Survey and film crews who work along power lines, pipelines and large estates need to keep a good camera in the air far longer than batteries allow, often beyond the pilot's sight. They need a petrol-electric hexacopter camera drone. It carries acoustic probes that listen for other aircraft all round, a rescue parachute, and a three-axis gimbal that can also look up between the rotors. An operator on the ground must be able to cut all rotor power at once. It travels in a van and flies in dry weather, in dust and damp air, from rough grass.

It is a middle-priced machine among industrial aircraft. The maker is a small aircraft firm with machining, sheet work, printing, bonding and electronics benches, and suppliers for composites, castings, mouldings, extrusions, springs, coatings and boards.

| Need | Target or limit |
|---|---|
| Yearly volume | 40 |
| Take-off mass, everything aboard | 25 kg, the limit of its class |
| Camera, given | 2 kg; 168 mm between top and bottom faces, a 1/4-20 thread in each |
| Further payload at the lens | 0.5 kg |
| Endurance | 2 h |
| Draw in hover | 2.8 kW at 49 V |
| Full thrust over weight | 1.7 or more |
| Powered flight after the engine stops | 90 s |
| Width, length over rotors; height | 2.4 m, 2.1 m; 1.25 m |
| Stowed plan, camera and propellers off | 0.8 × 1.0 m |
| Camera motion | pan ±150°, roll ±40°, tilt 30° up to 100° down, at 90°/s |
| Ground clearance under the camera, any pose | 0.3 m |
| Strength | no lasting bend at full thrust |

**Design reasoning**

## What 25 kg asks of the rotors

At 25 kg the weight is 245 N. Ideal hover power is T^1.5/√(2ρA), so disc area decides whether 2.8 kW is enough. I assume a figure of merit of 0.72 and 0.88 for the drives, and allow 0.1 kW for camera and avionics.

The other load cases are:
- full thrust on every rotor: 95 N at a corner, 50 N in the middle
- a landing on one foot with the whole weight
- a sideways slide on landing at half the weight
- a 3 g jolt on the gimbal

## Six discs inside 2.4 m

| Choice | Taken | Rejected, and why |
|---|---|---|
| Rotors | four of 711 mm at the corners, two of 559 mm in the middle; 2.08 m² | Six of 559 mm: 1.47 m² needs 3.3 kW. Middle rotors of 711 mm on this frame, with the same clearance: 2.63 m wide. |
| Plan | front hubs 1,070 mm apart | A regular hexagon of 711 mm discs fits, but even at the length limit leaves about 90 mm between the front discs; this plan leaves 359 mm for the upward view. |
| Stowing | corner arms fold, middle arms pull out | Middle arms left in place: the folded front arms cross their line. |
| Airframe | aluminium sheet and tube | Carbon laminate would bring the dry mass to an estimated 20.3 kg, against about 22 kg. It takes no pressed nuts or cut threads, and costs more. |

The last choice is the expensive one; the check shows what it costs.

Front and middle hubs stand √(275² + 598²) = 658 mm apart against radii of 635 mm, so the discs clear by 23 mm. The rear pair clears by 22 mm. Corner propellers sit on taller motors and 24 mm adapters, which puts the two sets 32 mm apart in height.

| At the shaft | Hover needs | Motor, rated | Full thrust needs | Motor, peak |
|---|---|---|---|---|
| Corner | 1.5 N m | 2.2 N m | 3.0 N m | 3.4 N m |
| Middle | 0.6 N m | 1.0 N m | 1.2 N m | 1.6 N m |

Full-thrust torque is shaft power over speed: 1,300 W at 4,200 rpm and 630 W at 5,200 rpm. In hover it falls with the thrust. All are direct-drive outrunners hung under their pods. That leaves the pods' tops free for the probes.

## Arms that fold without a loose root

Two 1.5 mm plates, 42 mm apart and tied by ribs and spacers, form the body. Each corner arm turns on an 8 mm shoulder bolt through both plates.

A front arm brings 95 N × 0.495 m = 47 N m to its pivot. The plates take this as a couple: 47/0.0435 = 1,080 N each, or 90 MPa in bearing on the bolt. The arm is an eight-sided tube, 26 × 38 × 1 mm. Across the bush holes its section modulus is about 610 mm³, so it sees about 77 MPa, against a yield of about 170 MPa.

Bronze bushes pass through the tube's wall and seat on a milled block bonded inside, so the tube's height tolerance doesn't affect the fit. Five disc springs in series hold 900 N on the joint. Their friction keeps a folded arm in place.

A sprung 6 mm pin locks the open arm. It carries only the motor's torque: 3.4 N m/0.1 m = 34 N. The front fold's stop post bears only 28 mm along the arm from the pivot, so a further block backs the thin wall there.

The middle arms are 30 mm square tubes over one spigot that crosses the body. Two M5 screws draw each one tight. Where the spigot's taper begins, 50 N × 0.716 m = 36 N m gives 40 MPa, against a yield of about 240 MPa. The socket's contacts float, so they carry none of the arm's load.

## Engine, fuel and the two minutes after it stops

A bought 3 kW, 49 V two-stroke generator hangs on rubber dampers from two 16 mm rails at 140 mm centres. The tank holds 4.2 litres of fuel. Folds in its wall break the slosh, and with a pick-up at each end the engine draws from whichever end is low.

Full throttle draws at most 4 × 45 + 2 × 25 = 230 A, by the motors' ratings. The generator gives 61 A, and two 6-cell packs in series give the other 169 A. They hold 44.4 V × 2.2 Ah = 98 Wh, which is 126 s of hover at 2.8 kW.

Both sources pass one main switch. It closes only while its stop loop is closed, and the loop runs through the emergency stop at the tail, the parachute's trigger and the receiver of a hand-held radio stop. That receiver is taped on top of the deck, where the metal plates don't shut its antenna in. The main switch feeds it ahead of its own contacts, and once opened, the receiver's contact stays open until it is reset.

## Listening beside six propellers

Each microphone sits in a 92 mm foam ball, 180 mm above its pod. Soft rings hold its stalk clear of the housing, so the arm's shaking has no hard path to it. The microphone leads are screened.

## A gimbal that balances before it drives

The camera slides in slots, the cage slides on its posts, and the pan arm slides 6 mm each way. If 0.5 kg is added at the lens without rebalancing, tilt must hold 0.5 × 9.81 × 0.098 = 0.48 N m. The motors are rated at 0.6 N m and peak at 1.5 N m.

Each motor has two 6804 bearings and a hollow shaft for the leads. The pan leads pass a slip ring, so they don't wind up. Wire rope isolators carry the gimbal, and a keyed quick release joins its contacts blind. The 3 g jolt has yet to be worked out for the yoke, the catch and the isolators.

## Legs

The 25 mm legs splay by 13.5° and plug over fixed heads. A landing on one foot with a full tank, at 25.1 kg, puts 246 N × 0.161 m = 40 N m at the hip. At the hole for the leg's catch screw 37 N m is left, and the 0.8 mm tube alone would see about 125 MPa, against a yield of about 480 MPa. If one leg also takes the sideways slide, 123 N × 0.683 m adds 84 N m at the hip. At the fork's lever of 12.5 mm its M5 bolt would then bear about 10 kN; bolt and fork must be worked out for that, and thickened if they yield.

## Making forty a year

At this volume moulds are kept to the tank and the feet.

| Family | Material | Process, and what it asks |
|---|---|---|
| Plates, walls, bay frames, tray, pod lids | aluminium 7075-T6, 1.5 and 2 mm | laser-cut; threads come from pressed nuts, which must be hardened for sheet this hard |
| Ribs | 7075-T6, 6 mm | laser-cut, tapped on edge |
| Corner arms; middle arms | 6063-T6; 6061-T6 | sawn tube, drilled in jigs |
| Legs, cross tubes, rails | 7075-T6 | sawn tube |
| Arm blocks, tube clamps, tees, shoes | 6061-T6 | milled; constant profiles |
| Centre spigot | 7075-T6 | milled from four sides |
| Leg heads, adapters, release spigot | 6061-T6 | turned, then drilled in jigs |
| Pods, probe housings, covers | PA12 | printed from powder; sockets and grooves cost nothing extra |
| Tank | HDPE, 3 mm | rotationally moulded; round corners |
| Feet | EPDM | pressed in a mould |

Motors, controllers, propellers, generator, camera, parachute canopy and boxed avionics are bought.

## Cables, assembly and service

Power and signal cores run inside the arms, on both sides of the blocks' webs. A slack loop at each fold takes up the motion. The boards are varnished against damp.

The undercarriage comes first, then tank, generator and tray. The lower plate follows with its boards and middle arms, then the corner arms and the deck. The gimbal, packs and propellers go on last. The autopilot comes out downward on a hatch, and the fuses and source plugs are reached from under the belly.

## Check against the brief

| Target | Verdict |
|---|---|
| 25 kg | Missed with a full tank: 25.1 kg, or 25.6 kg with the extra payload. The latter must leave about 0.9 litre behind. Carbon laminate must replace enough sheet and tube to save 0.7 kg, the radio stop's receiver included, plus whatever the gimbal's rubber stops add. At 1.6 g/cm³ against 2.7 that takes about 1.7 kg of aluminium, as much as the two body plates and the motor plates weigh. Still to be worked out are the bonded inserts in place of the pressed nuts, the plates' strength at the arms' pivots, and how to keep the laminate from corroding the aluminium that it touches in damp air. It also costs more. |
| Camera and 0.5 kg | Met by calculation if the load's centre is at most 24 mm ahead of the lens's rim, where it takes the full 0.6 N m; farther out, the camera must be rebalanced |
| 2 h | Missed with the extra payload until that mass is saved: about 1.6 h at 25 kg. To be tested on a full tank |
| 2.8 kW in hover | To be tested: 2.7 kW plus 0.1 kW at 25 kg |
| Thrust ratio 1.7 | Met by calculation: 480/251 = 1.9 |
| 90 s without engine | 126 s by calculation on the whole charge, of which 90 s takes 72 %; to be tested |
| Size over rotors, height | Met: 2.18 × 1.91 m, 1.13 m |
| Stowed plan | Met with the middle arms taken off: 0.71 m over the feet, about 0.90 m long |
| Camera motion | Missed until the sway is held. Laid out for ±170°, ±45°, 45° up to 120° down, but the cage passes the airframe with an estimated 9 mm, which sway on the isolators can use up. Rubber stops must end the sway short of that. The damper plate is too high for them: 1 mm of rock at its edge, 50 mm out, is 5.5 mm at the camera, 276 mm below. Their place lower down and their gap have to be worked out from the isolators' measured stiffness. Speed, 100°/s by rating, to be tested |
| Ground clearance | Met: 528 − 184 = 344 mm |
| Strength | To be tested by a proof pull on each arm |
| Hearing other aircraft | To be tested |
| Flight beyond the pilot's sight | Range of the command, video and parachute radios not shown; to be tested |
| Cutting all rotor power | To be tested; the button lies between the rear discs, which are 359 mm apart, so a hand that reaches for it can be cut. A guarded hand-held radio stop therefore opens the loop from outside the discs. Losing its link doesn't, or the aircraft would fall once out of range. So a flat cell in the hand-held part gives no sign, and the radio stop must be tried before every start; a low-cell warning must also be added to that part's specification. Pressed in flight, it would drop the aircraft without the canopy; there the parachute's trigger opens the loop, and throws the canopy |
| Parachute | To be tested; the canopy is rated for 25 kg, so it sets the same limit |
| Middle price | Not costed; bought units and bench hours must be priced before release |

Hover power is the weakest point. The generator has about 7 % in hand at 25 kg, so hot or high sites mean less fuel. At a figure of merit of 0.5 the rotors alone would need 3.9 kW, so a thrust stand comes before the first flight.

The front arms should ring at about 33 Hz, below the rotors' hover speed, and run-up passes through that. A tethered run must show how hard they shake, and the autopilot, which sets the throttle, must not dwell there. The legs have no stroke, so landings must be gentle. The sums hold no impact: drop tests must find the sink speed that the legs bear on rough grass, and sprung feet follow if it is too low. The middle arms need a key to remove. The motor bearings have only shields, which rules out rain. Dust and damp air are still to be tried on them, with sealed bearings as the remedy.

The model that follows doesn't have the lighter parts or the gimbal's rubber stops yet. Both come before release; the aircraft must then be weighed again, and the radio stop tried from outside the discs, and with its link lost.

design.py (build123d, millimetres) builds the pieces and their assembly, and ends with product, the parts list, where each made piece names the folder of its shop programs. Its other words: bodies: what moves as one, the first standing still; joins: how the copies of a body hold; joints: a tree, each at 0 in the pose drawn; stops: copies that meet at the end of a range; springs: their two ends; cables: drawn only; order: each copy with the way it comes from, and how far; show: about six seconds of the product at work; yearly: how many are made in a year; spec: the ratings, loads, sizes and flows of such a product; drives: what moves each axis; tools: tool points with their payload; balances: it walks, flies, swims or balances. Part 1 of 5:

FILE: design.py
"""Petrol-electric hexacopter with six acoustic probes, a parachute and a three-axis camera gimbal."""

import math

from build123d import *


# Threads and holes
PITCH = {3: 0.5, 4: 0.7, 5: 0.8, 6: 1, 6.35: 1.27}
CLEAR = {3: 3.4, 4: 4.5, 5: 5.5, 6.35: 6.6}
TAP_DEPTH, BASE_THREAD, CAP_THREAD = 8, 7, 10
CLINCH_HOLE = 4.2
BOND = 0.2  # play of a glued seat
TUBE_PLAY = 0.3  # of a plug in a tube's unmachined bore
LEAD_IN = 0.4
EDGE_BREAK = 0.25  # on both faces of the plates that are too long or too thin to tumble

DECK = 900  # top of the top plate
PLATE, THICK_PLATE = 1.5, 2
GAP = 42
FLOOR = DECK - PLATE - GAP
BELLY = FLOOR - PLATE
END_R = 420  # the hollow curve of nose and tail
NOSE_Y, TAIL_Y = -385, 418
NOSE_SWEEP, TAIL_SWEEP = 22, 21
BODY_SIDE = [(215, -439, 25), (249, -417, 30), (265, -371, 12), (205, -338, 100), (163, -309, 60), (131, -222, 14), (60, -215, 22), (60, -108, 50),
             (96, -52, 15), (128, -46, 4), (122, 20, 60), (123, 185, 200), (172, 292, 300), (242, 385, 20), (237, 432, 25), (200, 465, 30)]
DECK_WINDOWS = [[(6, -355), (62, -355), (28, -305), (6, -305)], [(6, -277), (26, -277), (14, -226), (6, -226)], [(6, -196), (16, -196), (16, -141), (6, -141)],
                [(6, -126), (16, -126), (16, -86), (6, -86)], [(83, 178), (110, 178), (140, 266), (83, 266)], [(82, 66), (101, 66), (107, 150), (82, 150)]]
BELLY_WINDOWS = [[(66, 26), (112, 26), (112, 152), (66, 152)], [(66, 176), (112, 176), (124, 258), (66, 258)], [(5, 50), (34, 50), (34, 172), (5, 172)],
                 [(8, 335), (84, 335), (48, 396), (8, 396)], [(173, -362), (216, -398), (240, -402), (250, -376), (190, -343)], [(68, -252), (112, -256), (120, -292), (68, -292)],
                 [(68, -316), (128, -316), (140, -372), (68, -364)], [(26, -208), (46, -208), (46, -114), (26, -114)],
                 [(68, -36), (115, -36), (112, 4), (68, 4)], [(5, -312), (34, -312), (34, -222), (5, -222)],
                 [(134, 312), (166, 306), (222, 378), (198, 390), (172, 429), (76, 400), (110, 372), (134, 358)]]
WINDOW_R = 3
ACCESSORY_HOLES = [(12, 62, 5), (12, 78, 3), (12, 94, 5), (12, 110, 5), (21, 96, 4), (4, 70, 2), (4, 86, 2), (4, 102, 2),
                   (78, 277, 2.5), (78, 33, 2.5), (78, -2, 2.5), (51, -90, 2.5), (46, -257, 2.5), (46, -315, 2.5)]
SPACER_D = 6
RIB_X, RIB_SCREWS = 57, (-376, -226, -102, 66, 150, 231, 312)
RIB_T, RIB_CHORD, RIB_BOSS, RIB_POST, RIB_POSTS = 6, 4.5, 9, 5, (-324, -276, -184, -143, -42, -12, 28, 119, 190, 271)
SPACERS = [(200, -415), (124, -389), (112, -240), (110, 15), (RIB_X, 410), (128, 426), (187, 444)]
WALL_R, WALL_SWEEP = END_R + 4, 18.5
WALL_TABS, TAB_W, TAB_H, TAB_PLAY = (-12.5, 0, 12.5), 10, 1.4, 0.25
TAIL_VENT, TAIL_VENTS = (80, 24), (-9.5, 9.5)

# Folding arms: the motor's distance fore or aft, length from pivot to motor, angle from x, pivot to lock, fold, the stops' places along the arm, and how far the propeller is turned first.
# An arm folds until it lies nearly along the body
MOTOR_X = 535
ARMS = {"front": dict(end=-1, motor_y=660, length=495, angle=41, lock=100, fold=116, open_stop=94, fold_stop=28, stowed=10),
        "rear": dict(end=1, motor_y=535, length=470, angle=24.5, lock=125, fold=110, open_stop=119, fold_stop=175, stowed=-25)}
ARM_W, ARM_H, ARM_BEVEL, ARM_WALL, ARM_TAIL = 26, 38, 4, 1, 16
ARM_Z = FLOOR + GAP / 2
ARM_GAP = (GAP - ARM_H) / 2
BLOCK_L, LOCK_BLOCK_L, BLOCK_WEB, BLOCK_FLANGE = 22, 14, 13, 3
STOP_BLOCK_L, STOP_BLOCK_WEB = 10, 3
BLOCK_TOP = ARM_H / 2 - ARM_WALL - BOND
# The bushes pass the tube's wall and seat on the milled block, so that the tube's own height doesn't count
BUSH_D, BUSH_L, BUSH_FLANGE, BUSH_TIGHT, FLANGE_ROOM = 10, 8, 15, 0.04, 0.5
LOCK_BUSH_HEAD, LOCK_BUSH_T, LOCK_BUSH_BORE = 12, 1.6, 6.1
PIVOT_D, PIVOT_PLAY, PIVOT_M, PIVOT_HEAD = 8, 0.05, 6, 12  # the bolt takes the arm's lift into both plates, 1,080 N each
# Five disc springs in series, DIN 2093 A 16, draw the plates onto the bushes with 900 N; their friction, 2 N m, keeps a folded arm in
DISC_D, DISC_BORE, DISC_T, DISC_FREE, DISC_SQUEEZE, DISCS = 16, 8.2, 0.9, 1.25, 0.25, 5
DISC_FITTED = DISC_FREE - DISC_SQUEEZE
DISC_STACK = DISCS * DISC_FITTED
WASHER_T = 1.6
STOP_D, OVERTRAVEL = 7, 0.02  # an arm swings so many degrees past its lock, less than the pin's play, so that the pin drops on the stop
PLUS, MINUS, SHEATH, HOSE, ARAMID = "#a81812 rubber", "black rubber", "#1c1c1c rubber", "#c9b23a rubber", "#3c3a40 fabric"
# An arm's four cores: diameter in a corner arm and in a middle arm, finish, side of the web, height above the tube's middle
CORES = {"plus": (3.5, 3, PLUS, 1, -3.5), "minus": (3.5, 3, MINUS, -1, 1.5), "throttle": (1.6, 1.6, SHEATH, 1, 6), "sound": (2, 2, SHEATH, -1, -9)}
# The slack loop at each fold: the way to its fixed end, and how far along its last stretch but one a clamp holds it
LOOPS = {"front": [(44, -338), (96, -381), (111, -371)], "rear": [(38, 330), (38, 396), (68, 396), (68, 382)]}
LOOP_CLAMPS, COMB = {"front": 55, "rear": 15}, (7, 5, 30)
LOOP_BOWS = {"front": 20, "rear": 12}  # how far each loop bows out behind the open arm's tail; the fold takes this slack up

# Spring lock pins; heights count from the plate's outer face
PIN_D, PIN_STEM, PIN_NOSE, PIN_SHOULDER, PIN_TOP, PIN_TRAVEL = 6, 3, -7, 2, 20, 5
LOCK_THREAD, LOCK_PITCH, LOCK_H, LOCK_FLANGE, LOCK_FLANGE_T, LOCK_LIP = 10, 1, 13, 14, 0.9, 1
LOCK_HOLE, LOCK_RELIEF, LOCK_RELIEF_D, SPRING_ROOM, STEM_HOLE = 10.4, (-0.2, 1.3), 8.6, 5, 3.1
SPRING_D, SPRING_WIRE, SPRING_COILS, SPRING_FREE = 4.8, 0.5, 6, 13  # 3.4 N on the seated pin, 9 N pulled
SPRING_FITTED = LOCK_H - LOCK_LIP - PIN_SHOULDER
NUT_D, NUT_H = 14, 10
KNOB_D, KNOB_WAIST, KNOB_H = 16, 8, 14

# Plug-in middle arms
MID_X, MID_Y = 810, -62
MID_SIDE, MID_CORNER, MID_WALL = 30, 1, 0.8
MID_Z = FLOOR + ARM_GAP + MID_SIDE / 2
SPIGOT_BOSS, SPIGOT_REACH, SPIGOT_FLANGE, SPIGOT_WEB = 18, 100, 3, 3
SPIGOT_SCREWS, SPIGOT_DOWELS, SPIGOT_TAPER, SPIGOT_TAPER_L = (11, 8), 9, 2, 6  # four M4 through each plate and two dowels
SPIGOT_Z = MID_Z - TUBE_PLAY / 2  # the arms' screws draw each tube up against its lower flange
SPIGOT_SIDE = MID_SIDE - 2 * MID_WALL - TUBE_PLAY
SPIGOT_WINDOWS, SPIGOT_WINDOW_D, BOSS_WINDOW = [(52, 0), (90, 0)], 14, (26, 18)
ARM_SCREWS, ARM_SCREW_L, ARM_SCREW_PORT, ARM_SCREW_TURNS, SEAT_L, SEAT_H = (30, 74), 10, 11, 15, 14, 12.5  # two M5 an arm, from under the belly
DOUBLER_L, DOUBLER_W = 68, 24
MID_PORT_X, MID_PORT_Z, MID_PORT_D, MID_PULL = 56, 4, 16, 650  # an arm is off the spigot after 82, and is then carried clear
PLUG_X, PLUG_L, PLUG_W, PLUG_H = SPIGOT_BOSS, 22, 14, 24
PLUG_NOSE, PLUG_FLOAT = (8, 8, 14), 0.5  # the contacts float, so that they carry none of the arm's load

# Motor pods; x runs outward from the motor's axis
POD_Z = BELLY
POD_SIDE = [(-70, 18, 2), (-52, 18, 20), (-28, 38, 24), (27, 38, 18), (53, 13, 20)]
POD_WALL, POD_W = 1.5, 76
POD_SOCKET, POD_PIN, POD_PIN_HOLE = -38, -55, 6.2  # one of the pod's spacers pins the tube
POD_SPACERS = [(-38, 22), (-38, -22), (44, 0), (POD_PIN, 0)]
POD_H = THICK_PLATE + GAP + PLATE
ESC_X, ESC_Z, ESC_L, ESC_H = 6, 22, 26, 16
PHASE_X = 26

# Outrunner motors: bell, height to the seat, stator, stack, base, shaft, bore, bearing, raised seat; base and bell screws (thread, circle)
CORNER_MOTOR = dict(d=80, h=44, stator=72, stack=15, base=7, shaft=12, bore=0, bearing=(21, 5), seat=3, slots=24, mount=(4, 35), drive=(3, 20))
MIDDLE_MOTOR = dict(d=70, h=36, stator=62, stack=12, base=7, shaft=12, bore=0, bearing=(21, 5), seat=5, slots=24, mount=(4, 35), drive=(3, 20))
GIMBAL_MOTOR = dict(d=69, h=28, stator=62, stack=10, base=6.5, shaft=20, bore=9, bearing=(32, 7), seat=0, slots=24, mount=(3, 44), drive=(3, 44))  # on two 6804
ENCODER_D, MOTOR_PORT = 38, 32
PILOT_D, PILOT_H = 10, 3
ADAPTER_D, ADAPTER_H, ADAPTER_BORE = 28, 24, 18
HUB_D, HUB_H = 30, 9
CORNER_PROP, MIDDLE_PROP = (711, 234), (559, 183)  # diameter and pitch: 28 x 9.2 and 22 x 7.2 inch
# Blade of the 28 inch propeller: radius, leading edge, trailing edge, thickness
BLADE = [(8, 12, 12, 7), (28, 13, 13, 7), (50, 17, 19, 7), (75, 21, 32, 6.5), (100, 24, 43, 6), (128, 26, 47, 5.5), (160, 26, 44, 5), (195, 25, 39, 4.5),
         (230, 23, 33, 4), (265, 21, 27, 3.5), (297, 18, 21, 3), (324, 16, 17, 2.5), (344, 13, 14, 2), (355, 8, 9, 1.5)]
ROTOR_POSE = {"front left": 127, "front right": 57, "middle left": 91, "middle right": 87, "rear left": 57, "rear right": 124}
ROTOR_HAND = {"front left": 1, "front right": -1, "middle left": -1, "middle right": 1, "rear left": 1, "rear right": -1}  # 1: anticlockwise from above; neighbours differ

# Acoustic probes
PROBE_X, BALL_D, BALL_Z = -20, 92, 1080
STALK_D, STALK_WALL = 5, 1
# The stalk's foot is a lead-in to ISO 3601-2: its tip is smaller than the seated rings' bore of 4.3, and both its edges are rounded
STALK_TIP, STALK_LEAD_ANGLE, STALK_TIP_R, STALK_LEAD_R = 4, 15, 0.2, 1
STALK_LEAD = (STALK_D - STALK_TIP) / 2 / math.tan(math.radians(STALK_LEAD_ANGLE))
HOUSING_D, HOUSING_L, HOUSING_FLANGE, HOUSING_SCREWS, HOUSING_RINGS, RING_CORD = 13, 22, 2.5, 12, (-3, -16), 2
CUP_D, CUP_L, CUP_WAY, WINDSCREEN_SEAT = 8, 16, 4, 0.5
HOUSING_FLOOR, CUSHION_CORD, CUSHION_FITTED = 1.8, 1.5, 1.2  # the stalk is pushed home on a third soft ring
CUSHION_BORE = STALK_TIP - CUSHION_CORD
CUSHION_Z = HOUSING_FLOOR - HOUSING_L + CUSHION_FITTED / 2
STALK_FOOT = POD_Z + POD_H + CUSHION_Z + CUSHION_FITTED / 2
STALK_L = BALL_Z - CUP_L / 2 - STALK_FOOT

# Parachute and satellite receiver
CAN_Y, CAN_D, CAN_WALL, CAN_L = 170, 100, 0.8, 162
CAN_BORE = CAN_D / 2 - CAN_WALL
CAN_RING, CAN_SPIGOT, CAN_FLOOR, CAN_SCREWS, LID_T, LID_SPIGOT = 12, 8, 2, 72, 2, 8
LID_PLAY, LID_WALL, LID_CORD, LID_SQUEEZE = 0.6, 3.2, 3, 0.9  # a sponge ring, which lets go at about 30 N
LID_GROOVE_R = CAN_BORE - LID_CORD + LID_SQUEEZE
LID_TAB_W, LID_TAB_DROP, LID_TAB_L = 24, 8, 12
BRIDLE_X, BRIDLE_D, BRIDLE_HOLE, BRIDLE_ANCHORS = 65, 2, 5, (-226, 150)  # four legs, ahead of and behind the centre of mass
ANCHOR_D, ANCHOR_L, ANCHOR_M, ANCHOR_THREAD = 6, 10, 5, 9.5  # ISO 7379
NOTCH_W, NOTCH_DEPTH = 14, 22  # the bridle's way in at the back of the canister, open at the top
EJECTOR_H, EJECTOR_PORT, PISTON_H, PISTON_WALL, PISTON_PLAY = 28, 40, 75, 1.2, 0.35
RING_Y, RING_D, RING_H, RING_SCREWS = -40, 78, 18, (-2, 30)
DECK_PORT_D, RING_PORT = 13, 14  # the receiver's six-pole plug passes
STOP_RADIO, STOP_RADIO_AT, STOP_RADIO_LEAD = (36, 34, 14), (88, 273), (90, 260)  # the radio stop's receiver overhangs a window of the deck, where its lead goes down

# Undercarriage
CROSS_Y, CROSS_Z, CROSS_L, TUBE_D, TUBE_WALL = 283, 729, 510, 25, 0.8
HANGER_X, CLAMP_X, CLAMP_T, CLAMP_R, CLAMP_BASE, BASE_SCREWS, HANGER_SCREWS = 138, 209, 6, 17, 22, 6.5, 11
EAR_L, EAR_T, SLIT, EAR_SCREW = 10, 6, 1, 5.5
EAR_Y = EAR_T + SLIT / 2
SPRING_PIN_D, SPRING_PIN_BORE, SPRING_PIN_L, DOWEL_L, SPRING_PIN_PROUD = 3, 1.8, 40, 10, 7  # ISO 8752
LEG_X, LEG_Z, LEG_SPLAY = 183, 683, 13.5
BRACKET_W, BRACKET_T, TONGUE_T, TONGUE_TOP, TONGUE_ROOT, FORK_W, HIP_HOLE = 20, 6, 10, 13, 12, 10.1, 5.1
LEG_TOP, LEG_CATCH, HEAD_END, LEG_END = 20, 36, 48, 550  # distances down the leg from its pivot
HEAD_BORE = 14
LEG_PLUG = TUBE_D - 2 * TUBE_WALL - TUBE_PLAY
SHIN_D, SHIN_TOP, SHIN_END, LEG_LATCH = 16, 496, 694, 490
GUIDE_L, GUIDE_SOCKET = 26, 14
GUIDE_END = SHIN_TOP + GUIDE_SOCKET
UPPER_LEG_HOLES = [(LEG_END - LEG_CATCH, CLEAR[4]), (LEG_END - LEG_LATCH, CLEAR[4])]
COLLAR_L, COLLAR_LAP = 26, 12
FOOT_D, FOOT_L = 26, 38
FOOT_CENTRE = (LEG_Z - FOOT_D / 2) / math.cos(math.radians(LEG_SPLAY))
RAIL_X, RAIL_D, RAIL_WALL = 70, 16, 1  # the generator's mount: two 16 mm tubes at 140 centres
TEE_W, TEE_SEAT, TEE_END, TEE_SCREW, TEE_TOP, TEE_SLIT = 20, 16, 38, 18.5, 23, -5
RAIL_L = 2 * (CROSS_Y - TEE_SEAT)
CAP_W, CAP_H, CAP_T, CAP_SCREWS = 31, 12, 6, 11.5
BAY_W, BAY_H, BAY_T, BAY_TAB_X = 214, 128, PLATE, 85
BAY_ARCH = 10  # room for the gimbal to sway on its isolators
TRAY_L, TRAY_W, TRAY_Y, TRAY_FRONT = 554, 146, 42, 0

# Fuel and power
TANK_L, TANK_W, TANK_H, TANK_R, TANK_WALL = 540, 100, 104, 18, 3  # 4.6 litres: 4.2 of fuel, and air
TANK_Y, TANK_Z = -85, 591
BAFFLE_W, BAFFLE_DEPTH, BAFFLE_R, PICKUP_X, PICKUP_Y = 12, 42, 6, 245, -20
STRAP_X, STRAP_W, STRAP_T = 123, 50, 1.2
NECK_X, NECK_D, NECK_H, TANK_MOUTH = 0, 38, 14, 25
BAR_L, BAR_W, BAR_SCREWS, PAD_T = 304, 56, 18, 2
BAR_Z = TANK_Z + TANK_H / 2 + PAD_T
GENERATOR_Y, GENERATOR_HANGERS = 160, 75
PACK = (50, 106, 31)
PACK_X, PACK_Y = 26, 32
PACK_WINDOW, PACK_WINDOWS = (44, 44), [(s * PACK_X, e * 28) for s in (-1, 1) for e in (-1, 1)]
MAIN_D, LEAD_D, CONTROL_D, LEAD_Y, NIPPLE_X = 6.3, 5.3, 2.4, 19, 6  # 8 AWG, the generator's leads, and how far they pass the cross tube's axis

# Avionics between the plates: y, width, length
POWER_BOARD, POWER_HOLES = (112, 96, 104), (42, 46)
SOUND_BOARD, SOUND_HOLES = (-283, 96, 72), (43, 31)
OUTLETS, OUTLET_X, FUSE_X, POLE_PITCH, EYE_D = {"front": -26, "middle": -4, "rear": 18}, 40, 30, 7.2, 2.7  # a fuse and two solder eyes for each rotor
TERMINALS, TERMINAL_Y = {"plus": 12, "minus": 27}, 42  # M5 screw terminals at the rear edge, two a pole
SWITCH_Y, SWITCH_CASE, SWITCH_SCREWS, SWITCH_WINDOW = 211, (94, 54, 22), (43, 20), (76, 46)  # its inlets and fuses face down through the belly
INLET_X, INLET_Y, INLET_PITCH, INLET_DEPTH, INLET_GRIP = 20, 9, 11, 12, 0.04
BATTERY_PLUG, GENERATOR_PLUG, FUSE_BODY, FUSE_Y = (30, 16, 40), (22, 12, 32), (32, 12, INLET_DEPTH + 6), -13
HATCH_SIDE, HATCH_OPENING, HATCH_SCREWS = 82, (56, 74), (36, 26)  # the autopilot comes out downward on it
BRANCH_Y, BRANCH_PITCH, SENSE_Y = 24, 12, -44
SOUND_PLUGS = {"front": (30, -29), "middle": (14, 29), "rear": (30, 29), "supply": (-10, -29), "serial": (10, -29)}
BOARD_T, BOARD_R, BOARD_HOLE, STANDOFF_H = 1.6, 3, 3.2, 8
AUTOPILOT_Y, RADIO_Y, TRAFFIC_Y, CONVERTER_Y, CONVERTER_PITCH = -2, -170, 318, 266, 32
SENSOR_PORT_Y = -332
ANTENNA_Y, ANTENNA_L, SMA_THREAD, SMA_HOLE = (-122, 345), 50, 6.35, 6.5  # SMA bulkhead, 1/4-36; the folded propellers pass under them

# Gimbal; its sizes count from where the roll and tilt axes cross, y rearward
PAN_Y, GIMBAL_Z, CAMERA_TILT = -355, 528, 25
PAN_BACK, PAN_SLIDE = 27, 6  # the pan axis stands over the centre of what it carries, and slides so far each way to balance it
GIMBAL_Y = PAN_Y - PAN_BACK
CAGE_D, CAGE_LEFT, CAGE_RIGHT, CAGE_Z, CAGE_POST_L = 15, -132, 104, 107, 236
CORNER_R, CORNER_W, CORNER_SEAT, CORNER_END = 11, 20, 10, 22
CAGE_BAR_L = CAGE_RIGHT - CAGE_LEFT - 2 * CORNER_SEAT
TILT_FACE, TILT_FLANGE, TILT_CLAMP_W = 14, 8, 18
YOKE_Y, TRUSS_T, TRUSS_H, YOKE_ARM_T, YOKE_SCREWS = 135, 8, 48, 6, 9
YOKE_LEFT = CAGE_LEFT - CORNER_END - 2
YOKE_RIGHT = CAGE_RIGHT + TILT_FACE + GIMBAL_MOTOR["h"]
IDLER_BEARING, BEARING_TIGHT = (8, 16, 5), 0.01  # 688
COVER_WALL, COVER_SCREWS = 1.6, (48, 100)
HUB_Z, PAN_W, PAN_BLOCK_L, PAN_BLOCK_T, PAN_SCREWS = 190, 50, 56, 8, 23
ROLL_BACK = YOKE_Y + TRUSS_T + GIMBAL_MOTOR["h"]
PAN_TOP = HUB_Z + PAN_BLOCK_T + GIMBAL_MOTOR["h"]
CHEEK = [(-8, HUB_Z - 3, 3), (56, HUB_Z - 3, 20), (130, 104, 60), (ROLL_BACK, 52, 30), (ROLL_BACK, -28, 3), (ROLL_BACK + 12, -28, 6), (ROLL_BACK + 22, 58, 30), (148, 120, 60),
         (64, HUB_Z + PAN_BLOCK_T, 12), (-8, HUB_Z + PAN_BLOCK_T, 3)]
CHEEK_HOLES = [(86, 162, 8), (98, 150, 9), (156, 91, 10), (169, 73, 11), (180, 50, 10)]
CONTROLLER_AT, CONTROLLER_SLOPE, CONTROLLER_SCREWS, CONTROLLER_L = (128, 121), -45, 18, 76
DAMPER_Z = 804
ISOLATOR_X, ISOLATOR_SCREWS, ISOLATOR_L, ISOLATOR_LOOPS = 42, 22, 64, (-28, -15, 15, 28)
RELEASE_D, RELEASE_PLAY, RELEASE_BORE, RELEASE_FLANGE, SOCKET_W, SOCKET_H, COLUMN_D = 30, 0.15, 22, 6, 42, 22, 56
RELEASE_RAMP, RELEASE_RAMP_L, RELEASE_KEY, KEY_PLAY, CONTACTS_D = 3, 5, 14.5, 0.15, 20
RELEASE_SCREW_Z, RELEASE_SCREW_L = 7, 12  # clamp screw, catch and key lie low enough for fingers under the damper plate
RELEASE_L = DAMPER_Z - GIMBAL_Z - PAN_TOP
# A capsule slip ring sits in the spigot, and its shaft in the pan motor's hollow one; heights count from the motor's base
SLIP_D, SLIP_L, SLIP_SHAFT, SLIP_SHAFT_L = 15.5, 29, 8.8, 12
SLIP_LEDGE, SLIP_LEDGE_BORE, SLIP_SEAT = 2, 12, 20
SLIP_TOP, SLIP_FOOT = SLIP_LEDGE + SLIP_L, SLIP_LEDGE - SLIP_SHAFT_L
LEAD_WAY_W, LEAD_WAY_TO = 4, 10.5  # a keyway takes the pan motor's lead up past the capsule
CAMERA_X, CAMERA_Z, CAMERA_SCREW_Y, SHOE_T, SHOE_W, TOP_SHOE_W = -8, 84, 38, 5, 50, 24
SHOE_SLOT = (28, 56)  # the camera slides fore and aft to balance a lens or filters
CAMERA_SCREW_L = SHOE_T + 4.5  # ISO 1222
GYRO_CASE, GYRO_AT = (12, 20, 5), (17, 45)  # under the lower shoe

# Catalogue parts
ELECTRET_MIC_D = 6  # diameter of the can
ELECTRET_MIC_H = 5  # height of the can, without terminals and cloth (0.2)
ELECTRET_MIC_FELT = 4.4  # diameter of the dust cloth
ELECTRET_MIC_PORT = 0.8  # sound hole under the cloth
ELECTRET_MIC_PITCH = 2.2  # between the terminals
ELECTRET_MIC_PAD = 1.3  # solder pad
ELECTRET_MIC_PAD_T = 0.2  # how far the solder stands out behind
ELECTRET_MIC_PIN_D = 0.4  # pin diameter (a capsule without pins: within the solder)
ELECTRET_MIC_PIN_L = 0.2  # how far the pins stand out behind (without pins: the solder's height)
PORT_D, PORT_FLANGE, PORT_FLANGE_T, PORT_WALL, PORT_L, PORT_BARB = 14, 17, 1.5, 0.9, 10, 0.4  # snap-in grommet, and its hole in the plate
EMERGENCY_STOP_D = 16  # threaded body in the hole
EMERGENCY_STOP_COLLAR = 20  # collar diameter
EMERGENCY_STOP_COLLAR_H = 5  # collar height
EMERGENCY_STOP_HEAD = 30  # mushroom head diameter
EMERGENCY_STOP_HEAD_H = 14  # head height
EMERGENCY_STOP_RISE = 27  # head's top above the panel, without a key
EMERGENCY_STOP_TRAVEL = 4  # travel to the latch
EMERGENCY_STOP_KEY_D = 0  # lock barrel in the head, 0 for twist release
EMERGENCY_STOP_PANEL = 2  # panel thickness that it is drawn for
EMERGENCY_STOP_MAX_PANEL = 3.5  # thickest panel
EMERGENCY_STOP_NUT = 20  # fixing ring diameter
EMERGENCY_STOP_NUT_H = 4  # fixing ring height
EMERGENCY_STOP_DEEP = 28  # depth behind the panel's front, without solder tabs
EMERGENCY_STOP_BLOCK_W = 8.8  # width of one contact block
EMERGENCY_STOP_BLOCK_L = 17.8  # length of the contact blocks
EMERGENCY_STOP_BLOCKS = 2  # contact blocks side by side
EMERGENCY_STOP_SCREW = 0  # head of a terminal screw, turned from behind (0: solder tabs)
EMERGENCY_STOP_TERM_W = 2.8  # solder tab's width (0: screw terminals)
EMERGENCY_STOP_TERM_T = 0.5  # solder tab's thickness
EMERGENCY_STOP_TERM_L = 6  # solder tab's length
HALT_HOLE = EMERGENCY_STOP_D + 0.2
INDEX_PLUNGER_D = 8  # body's thread
INDEX_PLUNGER_PITCH = 1  # thread pitch, fine
INDEX_PLUNGER_PIN = 4  # pin diameter, hardened, -0.02 to -0.05
INDEX_PLUNGER_TRAVEL = 4  # the pin stands out by, and draws back by
INDEX_PLUNGER_THREAD = 15  # thread length under the hexagon
INDEX_PLUNGER_AF = 10  # hexagon across flats
INDEX_PLUNGER_HEX = 5  # hexagon height
INDEX_PLUNGER_KNOB = 18  # knob diameter
INDEX_PLUNGER_KNOBH = 17  # knob height
CATCH_X, CATCH_HOLE = RELEASE_D / 2 + 1 + INDEX_PLUNGER_THREAD, INDEX_PLUNGER_PIN + 0.1
TUBE_PLUG_HEAD, TUBE_PLUG_DEPTH = 2, 10

RAISED, HANGING = (Align.CENTER, Align.CENTER, Align.MIN), (Align.CENTER, Align.CENTER, Align.MAX)
UP, DOWN, RIGHT, LEFT, REAR, FRONT = (0, 0, 1), (0, 0, -1), (1, 0, 0), (-1, 0, 0), (0, 1, 0), (0, -1, 0)


def polar(r, degrees):
    return r * math.cos(math.radians(degrees)), r * math.sin(math.radians(degrees))


def bolt_circle(d):
    return [polar(d / 2, a) for a in (45, 135, 225, 315)]


def mirrored(points):
    """The points, and their images across x = 0."""
    return [(s * p[0], *p[1:]) for p in points for s in (1, -1)]


def facing(point, way, x=None):
    """The place at a point whose z runs that way."""
    return Plane(point, x_dir=x, z_dir=way).location


def outline(corners, r=0):
    """A face inside corners (x, y) or (x, y, radius)."""
    points, arcs = [Vector(c[0], c[1]) for c in corners], []
    for k, corner in enumerate(corners):
        p, radius = points[k], corner[2] if len(corner) > 2 else r
        a, b = (points[k - 1] - p).normalized(), (points[(k + 1) % len(points)] - p).normalized()
        half = math.radians(a.get_angle(b)) / 2
        leg = radius / math.tan(half)
        arcs.append((p + a * leg, p + (a + b).normalized() * (radius / math.sin(half) - radius), p + b * leg))
    edges = []
    for arc, following in zip(arcs, arcs[1:] + arcs[:1]):
        if (arc[0] - arc[2]).length > 1e-6:
            edges.append(Edge.make_three_point_arc(*arc))
        if (arc[2] - following[0]).length > 1e-6:
            edges.append(Edge.make_line(arc[2], following[0]))
    face = Face(Wire(edges))
    return face if face.normal_at().Z > 0 else -face


def teardrop(r0, r1, distance):
    """A face round two circles, the second one along x."""
    a = math.degrees(math.acos((r0 - r1) / distance))
    (x0, y0), (x1, y1) = polar(r0, a), polar(r1, a)
    x1 += distance
    return Face(Wire([Edge.make_three_point_arc((x0, y0), (-r0, 0), (x0, -y0)), Edge.make_line((x0, -y0), (x1, -y1)),
                      Edge.make_three_point_arc((x1, -y1), (distance + r1, 0), (x1, y1)), Edge.make_line((x1, y1), (x0, y0))]))


def bore(at, way, d, depth):
    """A plain hole in the part that is being built."""
    with Locations(facing(at, way)):
        Cylinder(d / 2, depth, align=RAISED, mode=Mode.SUBTRACT)


def tapped(at, way, m, depth=TAP_DEPTH):
    """A blind thread, with its core hole three pitches deeper."""
    bore(at, way, m, depth)
    bore(at, way, m - PITCH[m], depth + 3 * PITCH[m])


def turned(profile):
    """Revolves (radius, z) or (radius, z, corner radius) about z in the part that is being built."""
    revolve(Plane.XZ * outline(profile), Axis.Z)


def clamp_bore(d, low, high, step=None):
    """A through bore along z with a lead-in at each mouth; step is the diameter and depth of a wider upper part."""
    r, (wide, depth) = d / 2, step or (d, 0)
    shoulder = [(r, high - depth), (wide / 2, high - depth)] if step else []
    revolve(Plane.XZ * outline([(0, low), (r + LEAD_IN, low), (r, low + LEAD_IN), *shoulder, (wide / 2, high - LEAD_IN), (wide / 2 + LEAD_IN, high), (0, high)]), Axis.Z, mode=Mode.SUBTRACT)


def pivot_of(arm, side):
    dx, dy = polar(arm["length"], arm["angle"])
    return side * (MOTOR_X - dx), arm["end"] * (arm["motor_y"] - dy)


def arm_place(arm, side, folded=0):
    """The arm's own frame: origin on its pivot, x outward."""
    angle = arm["end"] * (arm["angle"] - folded)
    return Location((*pivot_of(arm, side), ARM_Z), (0, 0, angle if side > 0 else 180 - angle))


def middle_place(side):
    return Location((0, MID_Y, MID_Z), (0, 0, 0 if side > 0 else 180))


def on_arm(arm, along, across=0, folded=0):
    """Plan of a point on the right-hand arm."""
    p = (arm_place(arm, 1, folded) * Pos(along, across)).position
    return p.X, p.Y


PIVOTS = [pivot_of(arm, 1) for arm in ARMS.values()]
LOCKS = [on_arm(arm, arm["lock"]) for arm in ARMS.values()]
STOP_OFFSET = (ARM_W + STOP_D) / 2
STOPS = [p for arm in ARMS.values() for p in (on_arm(arm, arm["open_stop"], arm["end"] * STOP_OFFSET, -OVERTRAVEL),
                                              on_arm(arm, arm["fold_stop"], -arm["end"] * STOP_OFFSET, arm["fold"]))]
WALL_PLACES = [Location((0, NOSE_Y - END_R, 0)), Location((0, TAIL_Y + END_R, 0), (0, 0, 180))]
BAY_Y = CROSS_Y + CLAMP_R + BAY_T / 2
HANGER_HOLES = mirrored([(HANGER_X, e * CROSS_Y + s * HANGER_SCREWS) for e in (-1, 1) for s in (-1, 1)])
ISOLATOR_HOLES = mirrored([(ISOLATOR_X, s * ISOLATOR_SCREWS) for s in (-1, 1)])
FRAME_HOLES = mirrored(SPACERS + STOPS + [(RIB_X, y) for y in RIB_SCREWS])
SPIGOT_HOLES = mirrored([(SPIGOT_SCREWS[0], MID_Y + s * SPIGOT_SCREWS[1]) for s in (-1, 1)])
DOWEL_HOLES = [(0, MID_Y + s * SPIGOT_DOWELS) for s in (-1, 1)]
RING_HOLES = [(0, RING_Y + y) for y in RING_SCREWS]
BRIDLE_HOLES = mirrored([(BRIDLE_X, y - (ANCHOR_D + BRIDLE_D) / 2) for y in BRIDLE_ANCHORS])
HATCH_HOLES = mirrored([(HATCH_SCREWS[0], AUTOPILOT_Y + s * HATCH_SCREWS[1]) for s in (-1, 1)])
SWITCH_HOLES = mirrored([(SWITCH_SCREWS[0], SWITCH_Y + s * SWITCH_SCREWS[1]) for s in (-1, 1)])
CAN_HOLES = [(x, CAN_Y + y) for x, y in bolt_circle(CAN_SCREWS)]
STANDOFFS = {name: mirrored([(holes[0], board[0] + s * holes[1]) for s in (-1, 1)]) for name, board, holes in (("power", POWER_BOARD, POWER_HOLES), ("sound", SOUND_BOARD, SOUND_HOLES))}
SENSOR_HOLES = mirrored([(7, NOSE_Y + 10)])
PORTS = [(0, PAN_Y), (0, SENSOR_PORT_Y)]
SOCKET_Y = MID_Y - MID_SIDE / 2 - PLUG_W / 2
SOCKET_HOLES = mirrored([(5, SOCKET_Y - 1)])
TRAY_HOLES = mirrored([(RAIL_X + s * CAP_SCREWS, y) for s in (-1, 1) for y in (TRAY_FRONT, GENERATOR_Y - GENERATOR_HANGERS)])
GENERATOR_LEADS = [(INLET_X - INLET_PITCH / 2, LEAD_D), (INLET_X + INLET_PITCH / 2, LEAD_D), (INLET_X + 14, CONTROL_D)]
BAR_HOLES = mirrored([(RAIL_X + s * BASE_SCREWS, e * BAR_SCREWS) for s in (-1, 1) for e in (-1, 1)])


# ---------------------------------------------------------------- body
def body_sketch(windows):
    """What the two plates share: outline, windows, and the holes of ribs, spacers, pivots and walls."""
    nose = NOSE_Y - END_R + END_R / math.cos(math.radians(NOSE_SWEEP))
    tail = TAIL_Y + END_R - END_R / math.cos(math.radians(TAIL_SWEEP))
    with BuildSketch(mode=Mode.PRIVATE) as sketch:
        add(outline([(0, nose, END_R), *BODY_SIDE, (0, tail, END_R), *((-x, y, r) for x, y, r in reversed(BODY_SIDE))]))
        add([outline([(s * x, y) for x, y in window], WINDOW_R) for window in windows for s in (1, -1)], mode=Mode.SUBTRACT)
        with Locations(*FRAME_HOLES):
            Circle(CLEAR[3] / 2, mode=Mode.SUBTRACT)
        with Locations(*SPIGOT_HOLES):
            Circle(CLEAR[4] / 2, mode=Mode.SUBTRACT)
        with Locations(*mirrored(PIVOTS)):
            Circle(PIVOT_D / 2, mode=Mode.SUBTRACT)
        with Locations(*[wall * Rot(0, 0, a) * Pos(0, WALL_R) for wall in WALL_PLACES for a in WALL_TABS]):
            Rectangle(TAB_W + 2 * TAB_PLAY, PLATE + 2 * TAB_PLAY, mode=Mode.SUBTRACT)
    return sketch.sketch


def make_top_plate():
    with BuildPart() as plate:
        extrude(body_sketch(DECK_WINDOWS), PLATE)
        with Locations(*mirrored(LOCKS)):
            Hole(LOCK_HOLE / 2)
        with Locations(*BRIDLE_HOLES):
            Hole(BRIDLE_HOLE / 2)
        with Locations(*CAN_HOLES, *RING_HOLES):
            Hole(CLINCH_HOLE / 2)
        with Locations((0, CAN_Y)):
            Hole(EJECTOR_PORT / 2)
        with Locations((0, RING_Y + RING_PORT)):
            Hole(DECK_PORT_D / 2)
        for x, y, d in ACCESSORY_HOLES:
            with Locations((x, y), (-x, y)):
                Hole(d / 2)
    return plate.part


def make_bottom_plate():
    with BuildPart() as plate:
        extrude(body_sketch(BELLY_WINDOWS), PLATE)
        with BuildSketch():
            for y, opening in ((AUTOPILOT_Y, HATCH_OPENING), (SWITCH_Y, SWITCH_WINDOW)):
                with Locations((0, y)):
                    RectangleRounded(*opening, WINDOW_R)
        extrude(amount=PLATE, mode=Mode.SUBTRACT)
        with Locations(*HANGER_HOLES, *SENSOR_HOLES, *SOCKET_HOLES, *SWITCH_HOLES, *[(x, PAN_Y + y) for x, y in ISOLATOR_HOLES]):
            Hole(CLEAR[3] / 2)
        with Locations(*DOWEL_HOLES):
            Hole(SPRING_PIN_D / 2)
        with Locations(*mirrored([(x, MID_Y) for x in ARM_SCREWS])):
            Hole(ARM_SCREW_PORT / 2)
        with Locations(*STANDOFFS["power"], *STANDOFFS["sound"], *HATCH_HOLES):
            Hole(CLINCH_HOLE / 2)
        with Locations(*PORTS):
            Hole(PORT_D / 2)
        with Locations(*[(0, y) for y in ANTENNA_Y]):
            Hole(SMA_HOLE / 2)
        with Locations(*mirrored([(BAY_TAB_X, BAY_Y), (BAY_TAB_X, -BAY_Y)])):
            Box(TAB_W + 2 * TAB_PLAY, BAY_T + 2 * TAB_PLAY, PLATE, align=RAISED, mode=Mode.SUBTRACT)
    return plate.part


def make_avionics_hatch():
    """Carries the autopilot. It goes on last, when every lead has been plugged in from below"""
    with BuildPart() as hatch:
        with BuildSketch():
            RectangleRounded(HATCH_SIDE, HATCH_SIDE, 8)
            RectangleRounded(32, 48, 6, mode=Mode.SUBTRACT)
            with Locations(*[(x, y - AUTOPILOT_Y) for x, y in HATCH_HOLES]):
                Circle(CLEAR[3] / 2, mode=Mode.SUBTRACT)
        extrude(amount=PLATE)
    return hatch.part


def make_end_wall():
    """Rolled to the curve of the nose; its tabs stand in both plates."""
    tab = math.degrees(TAB_W / WALL_R)
    with BuildPart() as wall:
        for middle, sweep, proud in [(0, 2 * WALL_SWEEP, 0), *((a, tab, TAB_H) for a in WALL_TABS)]:
            with BuildSketch(Plane.XZ.rotated((0, 0, 90 + middle - sweep / 2))):
                with Locations((WALL_R, GAP / 2)):
                    Rectangle(PLATE, GAP + 2 * proud)
            revolve(axis=Axis.Z, revolution_arc=sweep)
    return wall.part


def make_tail_wall():
    """The end wall at the tail: it holds the emergency stop, and lets the warm air out"""
    blank = make_end_wall()
    with BuildPart() as wall:
        add(blank)
        bore((0, WALL_R - PLATE, GAP / 2), REAR, HALT_HOLE, 2 * PLATE)
        for a in TAIL_VENTS:
            with BuildSketch(Plane.XZ.rotated((0, 0, a)).offset(-WALL_R)):
                with Locations((0, GAP / 2)):
                    RectangleRounded(*TAIL_VENT, WINDOW_R)
            extrude(amount=5, both=True, mode=Mode.SUBTRACT)
    return wall.part


def make_frame_rib():
    """Makes one beam of both plates; it bridges a middle arm, and cables pass its windows. x runs rearward"""
    posts = sorted([(y - w / 2, y + w / 2) for places, w in ((RIB_SCREWS, RIB_BOSS), (RIB_POSTS, RIB_POST)) for y in places])
    window = lambda front, rear, low, high, r: outline([(front, low), (rear, low), (rear, high), (front, high)], r)
    with BuildPart() as rib:
        with BuildSketch():
            add(window(posts[0][0], posts[-1][1], 0, GAP, 1))
            for (_, front), (rear, _) in zip(posts, posts[1:]):
                low, high = (-GAP, ARM_GAP + MID_SIDE + 1) if front < MID_Y < rear else (RIB_CHORD, GAP - RIB_CHORD)
                add(window(front, rear, low, high, WINDOW_R), mode=Mode.SUBTRACT)
        extrude(amount=RIB_T)
        for y in RIB_SCREWS:
            tapped((y, 0, RIB_T / 2), REAR, 3)
            tapped((y, GAP, RIB_T / 2), FRONT, 3)
        for y in BRIDLE_ANCHORS:
            bore((y, GAP / 2, 0), UP, ANCHOR_M, RIB_T)
    return rib.part


def pillar(d):
    """Stands between the plates, and is screwed to both."""
    r = d / 2
    with BuildPart() as post:
        turned([(0, 0), (r - 0.3, 0), (r, 0.3), (r, GAP - 0.3), (r - 0.3, GAP), (0, GAP)])
        tapped((0, 0, 0), UP, 3)
        tapped((0, 0, GAP), DOWN, 3)
    return post.part


def make_spacer():
    return pillar(SPACER_D)


def make_stop_post():
    """Ends a fold. The one beside each lock also ties the plates' tips together"""
    return pillar(STOP_D)


# ---------------------------------------------------------------- arms
def arm_section(inset=0):
    """Corners of the flat-faced tube, or of what lies so far inside it."""
    w, h, b = ARM_W / 2 - inset, ARM_H / 2 - inset, ARM_BEVEL - inset * (2 - math.sqrt(2))
    return [(w, b - h), (w, h - b), (w - b, h), (b - w, h), (-w, h - b), (-w, b - h), (b - w, -h), (w - b, -h)]


def folding_arm(arm):
    with BuildPart() as tube:
        with BuildSketch(Plane.YZ.offset(-ARM_TAIL)):
            add(outline(arm_section()))
            add(outline(arm_section(ARM_WALL)), mode=Mode.SUBTRACT)
        extrude(amount=ARM_TAIL + arm["length"] + POD_SOCKET)
        Hole((BUSH_FLANGE + FLANGE_ROOM) / 2)
        bore((arm["lock"], 0, ARM_H / 2), DOWN, LOCK_BUSH_HEAD + FLANGE_ROOM, 2 * ARM_WALL)
        with Locations((arm["length"] + POD_PIN, 0)):
            Hole(POD_PIN_HOLE / 2)
    return tube.part


def make_front_arm():
    return folding_arm(ARMS["front"])


def make_rear_arm():
    return folding_arm(ARMS["rear"])


def root_block_profile(web_t=BLOCK_WEB):
    (w, _), (_, shoulder), (top, h) = arm_section(ARM_WALL + BOND)[:3]
    neck, web = h - BLOCK_FLANGE - 1, web_t / 2
    side = [(top, -h, 0), (w, -shoulder, 0), (w, -neck, 0), (web, -neck, 3.5), (web, neck, 3.5), (w, neck, 0), (w, shoulder, 0), (top, h, 0)]
    return outline(side + [(-x, -y, r) for x, y, r in side])


def arm_block(length):
    """Bonded into the tube; the cables pass on both sides of its web. z runs along the arm."""
    with BuildPart() as block:
        extrude(root_block_profile(), length / 2, both=True)
        bore((0, ARM_H / 2, 0), FRONT, BUSH_D, ARM_H)
    return block.part


def make_root_block():
    """At the pivot, it takes the arm's bending moment out of the tube."""
    return arm_block(BLOCK_L)


def make_lock_block():
    """At the lock, it only holds the pin's bush against the swing."""
    return arm_block(LOCK_BLOCK_L)


def make_stop_block():
    """Bonded into a front arm, it backs the wall where the fold's stop bears, close to the pivot."""
    with BuildPart() as block:
        extrude(root_block_profile(STOP_BLOCK_WEB), STOP_BLOCK_L / 2, both=True)
    return block.part

def flanged_bush(flange_d, flange_t, tight, bore_d):
    r, hole = (BUSH_D + tight) / 2, bore_d / 2
    with BuildPart() as bush:
        turned([(hole, -BUSH_L), (r - LEAD_IN, -BUSH_L), (r, LEAD_IN - BUSH_L), (r, 0), (flange_d / 2, 0), (flange_d / 2, flange_t - LEAD_IN),
                (flange_d / 2 - LEAD_IN, flange_t), (hole + LEAD_IN, flange_t), (hole, flange_t - LEAD_IN)])
    return bush.part


def make_thrust_bush():
    return flanged_bush(BUSH_FLANGE, GAP / 2 - BLOCK_TOP, BUSH_TIGHT, PIVOT_D)


def make_lock_bush():
    return flanged_bush(LOCK_BUSH_HEAD, LOCK_BUSH_T, -PIVOT_PLAY, LOCK_BUSH_BORE)


def make_cable_clamp():
    """A comb that holds an arm's cores ahead of their loop; they run along y and snap in from -x"""
    w, length, height = COMB
    with BuildPart() as comb:
        with BuildSketch(Plane.XZ):
            add(outline([(-w / 2, 0, 0), (w + 2, 0, 0), (w + 2, PLATE, 0.5), (w / 2, PLATE, 3), (w / 2, height, 1), (-w / 2, height, 1)]))
            for d, _, _, _, z in CORES.values():
                with Locations((0, GAP / 2 + z)):
                    Circle(d / 2, mode=Mode.SUBTRACT)
                    Rectangle(w, 0.7 * d, align=(Align.MAX, Align.CENTER), mode=Mode.SUBTRACT)
        extrude(amount=length / 2, both=True)
    return comb.part


def make_lock_body():
    """Its shank floats in the plate's hole until the pin has found its bush, with the arm on its stop; nut and knob are then set with thread lock."""
    r, under, pin, spring, stem = LOCK_THREAD / 2, -PLATE - LOCK_FLANGE_T, PIN_D / 2, SPRING_ROOM / 2, STEM_HOLE / 2
    step, lip, neck, (low, high) = PIN_SHOULDER + PIN_TRAVEL, LOCK_H - LOCK_LIP, LOCK_RELIEF_D / 2, LOCK_RELIEF
    with BuildPart() as body:
        turned([(pin + 0.3, under), (LOCK_FLANGE / 2, under), (LOCK_FLANGE / 2, -PLATE), (r, -PLATE), (r, low), (neck, low), (neck, high),
                (r, high), (r, NUT_H), (r - 1, NUT_H + 1), (r - 1, LOCK_H), (stem, LOCK_H), (stem, lip), (spring, lip), (spring, step), (pin, step), (pin, under + 0.3)])
    return body.part


def make_lock_nut():
    r, hole = NUT_D / 2, LOCK_THREAD / 2
    with BuildPart() as nut:
        turned([(hole, 0), (r - 0.5, 0), (r, 0.5), (r, NUT_H - 3), (r - 1.2, NUT_H), (hole, NUT_H)])
    return nut.part


def make_lock_pin():
    r, stem = (PIN_D - PIVOT_PLAY) / 2, PIN_STEM / 2
    with BuildPart() as pin:
        turned([(0, PIN_NOSE), (r - 0.8, PIN_NOSE), (r, PIN_NOSE + 0.8), (r, PIN_SHOULDER - 0.3), (r - 0.3, PIN_SHOULDER),
                (stem, PIN_SHOULDER), (stem, PIN_TOP - 0.4), (stem - 0.4, PIN_TOP), (0, PIN_TOP)])
    return pin.part


def make_lock_knob():
    r, waist = KNOB_D / 2, KNOB_WAIST / 2
    with BuildPart() as knob:
        turned([(0, 0), (waist, 0), (waist, KNOB_H - 7, 3), (r, KNOB_H - 3.5, 1), (r, KNOB_H, 2), (0, KNOB_H)])
        tapped((0, 0, 0), UP, 3)
    return knob.part


def make_lock_spring():
    with BuildPart() as spring:
        Cylinder(SPRING_D / 2, SPRING_FITTED, align=RAISED)
        Hole(SPRING_D / 2 - SPRING_WIRE)
    return spring.part


def make_middle_arm():
    with BuildPart() as tube:
        with BuildSketch(Plane.YZ.offset(SPIGOT_BOSS)):
            RectangleRounded(MID_SIDE, MID_SIDE, MID_CORNER)
            RectangleRounded(MID_SIDE - 2 * MID_WALL, MID_SIDE - 2 * MID_WALL, MID_CORNER - MID_WALL, mode=Mode.SUBTRACT)
        extrude(amount=MID_X + POD_SOCKET - SPIGOT_BOSS)
        for x in ARM_SCREWS:
            bore((x, 0, -MID_SIDE / 2), UP, CLEAR[5], 2 * MID_WALL)
        bore((MID_PORT_X, -MID_SIDE / 2, MID_PORT_Z), REAR, MID_PORT_D, MID_SIDE)
        with Locations((MID_X + POD_PIN, 0)):
            Hole(POD_PIN_HOLE / 2)
    return tube.part


def make_arm_doubler():
    """Bonded under a middle arm's root, it spreads the load of the two screws"""
    with BuildPart() as doubler:
        with BuildSketch():
            with Locations((SPIGOT_BOSS + DOUBLER_L / 2, 0)):
                RectangleRounded(DOUBLER_L, DOUBLER_W, WINDOW_R)
            with Locations(*[(x, 0) for x in ARM_SCREWS]):
                Circle(CLEAR[5] / 2, mode=Mode.SUBTRACT)
        extrude(amount=PLATE)
    return doubler.part


SPIGOT_LOW, SPIGOT_HIGH = FLOOR - SPIGOT_Z, FLOOR + GAP - SPIGOT_Z


def spigot_profile():
    h, ramp = SPIGOT_SIDE / 2, SPIGOT_REACH - SPIGOT_TAPER_L
    side = [(SPIGOT_BOSS, SPIGOT_LOW), (SPIGOT_BOSS, -h), (ramp, -h), (SPIGOT_REACH, SPIGOT_TAPER - h), (SPIGOT_REACH, h - SPIGOT_TAPER), (ramp, h), (SPIGOT_BOSS, h), (SPIGOT_BOSS, SPIGOT_HIGH)]
    with BuildSketch(mode=Mode.PRIVATE) as sketch:
        add(outline(side + [(-x, y) for x, y in reversed(side)]))
        with Locations((0, (SPIGOT_LOW + SPIGOT_HIGH) / 2)):
            RectangleRounded(*BOSS_WINDOW, 5.5, mode=Mode.SUBTRACT)
    return sketch.face()


def spigot_pockets():
    """The pockets in each flank: a channel for the cables, and two bays that leave a seat over each of the arm's screws."""
    high, beyond, (inner, outer) = SPIGOT_SIDE / 2 - SPIGOT_FLANGE, SPIGOT_REACH + 10, ARM_SCREWS
    spans = [(SPIGOT_BOSS + 4, beyond, SEAT_H - SPIGOT_SIDE / 2), (inner + SEAT_L / 2, outer - SEAT_L / 2, -high), (outer + SEAT_L / 2, beyond, -high)]
    return [outline([(s * start, low), (s * end, low), (s * end, high), (s * start, high)], 4.5) for s in (-1, 1) for start, end, low in spans]


def make_centre_spigot():
    """Both middle arms plug over it. It lies with its web flat: y is the aircraft's height."""
    h = SPIGOT_SIDE / 2
    with BuildPart() as spigot:
        extrude(spigot_profile(), h, both=True)
        for way in (-1, 1):
            for pocket in spigot_pockets():
                extrude(Pos(0, 0, way * SPIGOT_WEB / 2) * pocket, way * h, mode=Mode.SUBTRACT)
            for s in (-1, 1):
                wedge = [(SPIGOT_REACH - SPIGOT_TAPER_L, h), (SPIGOT_REACH, h - SPIGOT_TAPER), (SPIGOT_REACH, h)]
                extrude(Plane.XZ * outline([(s * x, way * z) for x, z in wedge]), h, both=True, mode=Mode.SUBTRACT)
        for x, y in SPIGOT_HOLES:
            tapped((x, SPIGOT_LOW, y - MID_Y), REAR, 4)
            tapped((x, SPIGOT_HIGH, y - MID_Y), FRONT, 4)
        for x, y in DOWEL_HOLES:
            bore((x, SPIGOT_LOW, y - MID_Y), REAR, SPRING_PIN_D, DOWEL_L)
        for x, y in mirrored([(x, -h) for x in ARM_SCREWS]):
            tapped((x, y, 0), REAR, 5, ARM_SCREW_L - 1)
        with Locations(*mirrored(SPIGOT_WINDOWS)):
            Hole(SPIGOT_WINDOW_D / 2)
    return spigot.part


# ---------------------------------------------------------------- pods
def pod_outline():
    return outline([(x, -y, r) for x, y, r in POD_SIDE] + POD_SIDE[::-1])


def make_motor_plate():
    with BuildPart() as plate:
        with BuildSketch():
            add(pod_outline())
            with Locations(*bolt_circle(CORNER_MOTOR["mount"][1])):
                Circle(CLEAR[4] / 2, mode=Mode.SUBTRACT)
            with Locations(*POD_SPACERS):
                Circle(CLEAR[3] / 2, mode=Mode.SUBTRACT)
            with PolarLocations(PHASE_X, 4):  # cooling air, and the phase leads
                SlotOverall(22, 12, rotation=90, mode=Mode.SUBTRACT)
            Circle(8, mode=Mode.SUBTRACT)
        extrude(amount=THICK_PLATE)
    return plate.part


def make_pod_lid():
    with BuildPart() as lid:
        with BuildSketch():
            add(pod_outline())
            for s in (-1, 1):
                add(outline([(-10, 3 * s), (37, 3 * s), (39, 14 * s), (23, 31 * s), (-24, 31 * s), (-27, 21 * s), (-10, 19 * s)], WINDOW_R), mode=Mode.SUBTRACT)
            with Locations((PROBE_X, 0)):
                Circle(HOUSING_D / 2 + 0.2, mode=Mode.SUBTRACT)
            with Locations(*POD_SPACERS):
                Circle(CLEAR[3] / 2, mode=Mode.SUBTRACT)
            with Locations((PROBE_X, HOUSING_SCREWS), (PROBE_X, -HOUSING_SCREWS)):
                Circle(CLINCH_HOLE / 2, mode=Mode.SUBTRACT)
        extrude(amount=PLATE)
    return lid.part


def pod_shell(section, way, height):
    """The pod's wall between its two plates, with a socket for a tube of that section, whose middle lies so high."""
    with BuildPart() as shell:
        extrude(pod_outline(), GAP)
        with BuildSketch():
            add(Face(pod_outline().outer_wire().offset_2d(-POD_WALL)))
            with Locations((POD_SOCKET + 2, 0)):
                Rectangle(POD_W, POD_W, align=(Align.MAX, Align.CENTER), mode=Mode.SUBTRACT)
            with Locations(*POD_SPACERS):
                Circle(SPACER_D / 2 + POD_WALL, mode=Mode.SUBTRACT)
            with Locations((POD_SPACERS[2][0] + 5, 0)):
                Rectangle(10, SPACER_D, mode=Mode.SUBTRACT)
        extrude(amount=GAP, mode=Mode.SUBTRACT)
        extrude(Plane.YZ * Pos(0, height, POD_SOCKET) * section, POD_W / 2, dir=LEFT, mode=Mode.SUBTRACT)
        extrude(Plane.YZ * Pos(0, height, POD_SOCKET) * way, 6, dir=RIGHT, mode=Mode.SUBTRACT)
        with Locations(*POD_SPACERS):
            Hole(SPACER_D / 2 + 0.2)
        for x, d in ((ESC_X, CLEAR[4]), (ESC_X - 20, 3), (ESC_X + 17, 3)):
            bore((x, -POD_W / 2, ESC_Z - THICK_PLATE), REAR, d, POD_W / 2 - 20)
            bore((x, POD_W / 2, ESC_Z - THICK_PLATE), FRONT, d, POD_W / 2 - 20)
    return shell.part


def make_corner_pod():
    return pod_shell(outline(arm_section(-0.2)), outline(arm_section(ARM_WALL)), ARM_Z - POD_Z - THICK_PLATE)


def make_middle_pod():
    square = lambda h: outline([(h, h), (-h, h), (-h, -h), (h, -h)], 1)
    return pod_shell(square(MID_SIDE / 2 + 0.2), square(MID_SIDE / 2 - MID_WALL), MID_Z - POD_Z - THICK_PLATE)


def make_propeller_adapter():
    r, pilot = ADAPTER_D / 2, PILOT_D / 2
    with BuildPart() as adapter:
        turned([(pilot + LEAD_IN, 0), (r - 0.5, 0), (r, 0.5), (r, ADAPTER_H - 1), (r - 1, ADAPTER_H), (pilot - 0.025, ADAPTER_H), (pilot - 0.025, ADAPTER_H + PILOT_H - LEAD_IN),
                (pilot - 0.025 - LEAD_IN, ADAPTER_H + PILOT_H), (0, ADAPTER_H + PILOT_H), (0, ADAPTER_BORE), (pilot, ADAPTER_BORE), (pilot, LEAD_IN)])
        with Locations(*bolt_circle(CORNER_MOTOR["drive"][1])):
            Hole(CLEAR[3] / 2)
    return adapter.part


def make_propeller_plate():
    with BuildPart() as plate:
        with BuildSketch():
            Circle(HUB_D / 2)
            Circle(PILOT_D / 2, mode=Mode.SUBTRACT)
            with Locations(*bolt_circle(CORNER_MOTOR["drive"][1])):
                Circle(CLEAR[3] / 2, mode=Mode.SUBTRACT)
        extrude(amount=PLATE)
    return plate.part


def aerofoil(r, lead, trail, thick, pitch, hand):
    """A cambered blade section at radius r, set to the propeller's pitch; it flattens toward the hub."""
    blend = min(max((r - 14) / 60, 0), 1)
    angle, chord, sides = blend * math.atan(pitch / (2 * math.pi * max(r, 85))), lead + trail, []
    for side in (1, -1):
        points = []
        for t in (0, 0.03, 0.12, 0.3, 0.5, 0.7, 0.88, 1):
            u = lead - t * chord
            v = blend * 0.14 * chord * t * (1 - t) + side * 1.3 * thick * math.sqrt(t) * (1 - t) ** 0.8 * 0.93
            points.append((r, hand * (u * math.cos(angle) - v * math.sin(angle)), u * math.sin(angle) + v * math.cos(angle) - HUB_H / 2))
        sides.append(Edge.make_spline(points, parameters=list(range(len(points)))))
    return Wire(sides)


def propeller(size, hand):
    """Two blades along x; the hub's seat lies on z = 0 and the thrust points up."""
    k = size[0] / CORNER_PROP[0]
    blade = Solid.make_loft([aerofoil(r * k, lead * max(k, 0.9), trail * k, thick, size[1], hand) for r, lead, trail, thick in BLADE])
    with BuildPart() as prop:
        Cylinder(HUB_D / 2, HUB_H, align=HANGING)
        with PolarLocations(0, 2):
            add(blade)
        Hole(PILOT_D / 2)
        with Locations(*bolt_circle(CORNER_MOTOR["drive"][1])):
            Hole(CLEAR[3] / 2)
    return prop.part


# ---------------------------------------------------------------- probes, parachute, receiver
def round_tube(d, wall, length, holes=()):
    """Along z from 0; holes (z, diameter) go through the wall on the +x side."""
    with BuildPart() as tube:
        Cylinder(d / 2, length, align=RAISED)
        Hole(d / 2 - wall)
        for z, size in holes:
            bore((d / 2, 0, z), LEFT, size, d / 2)
    return tube.part
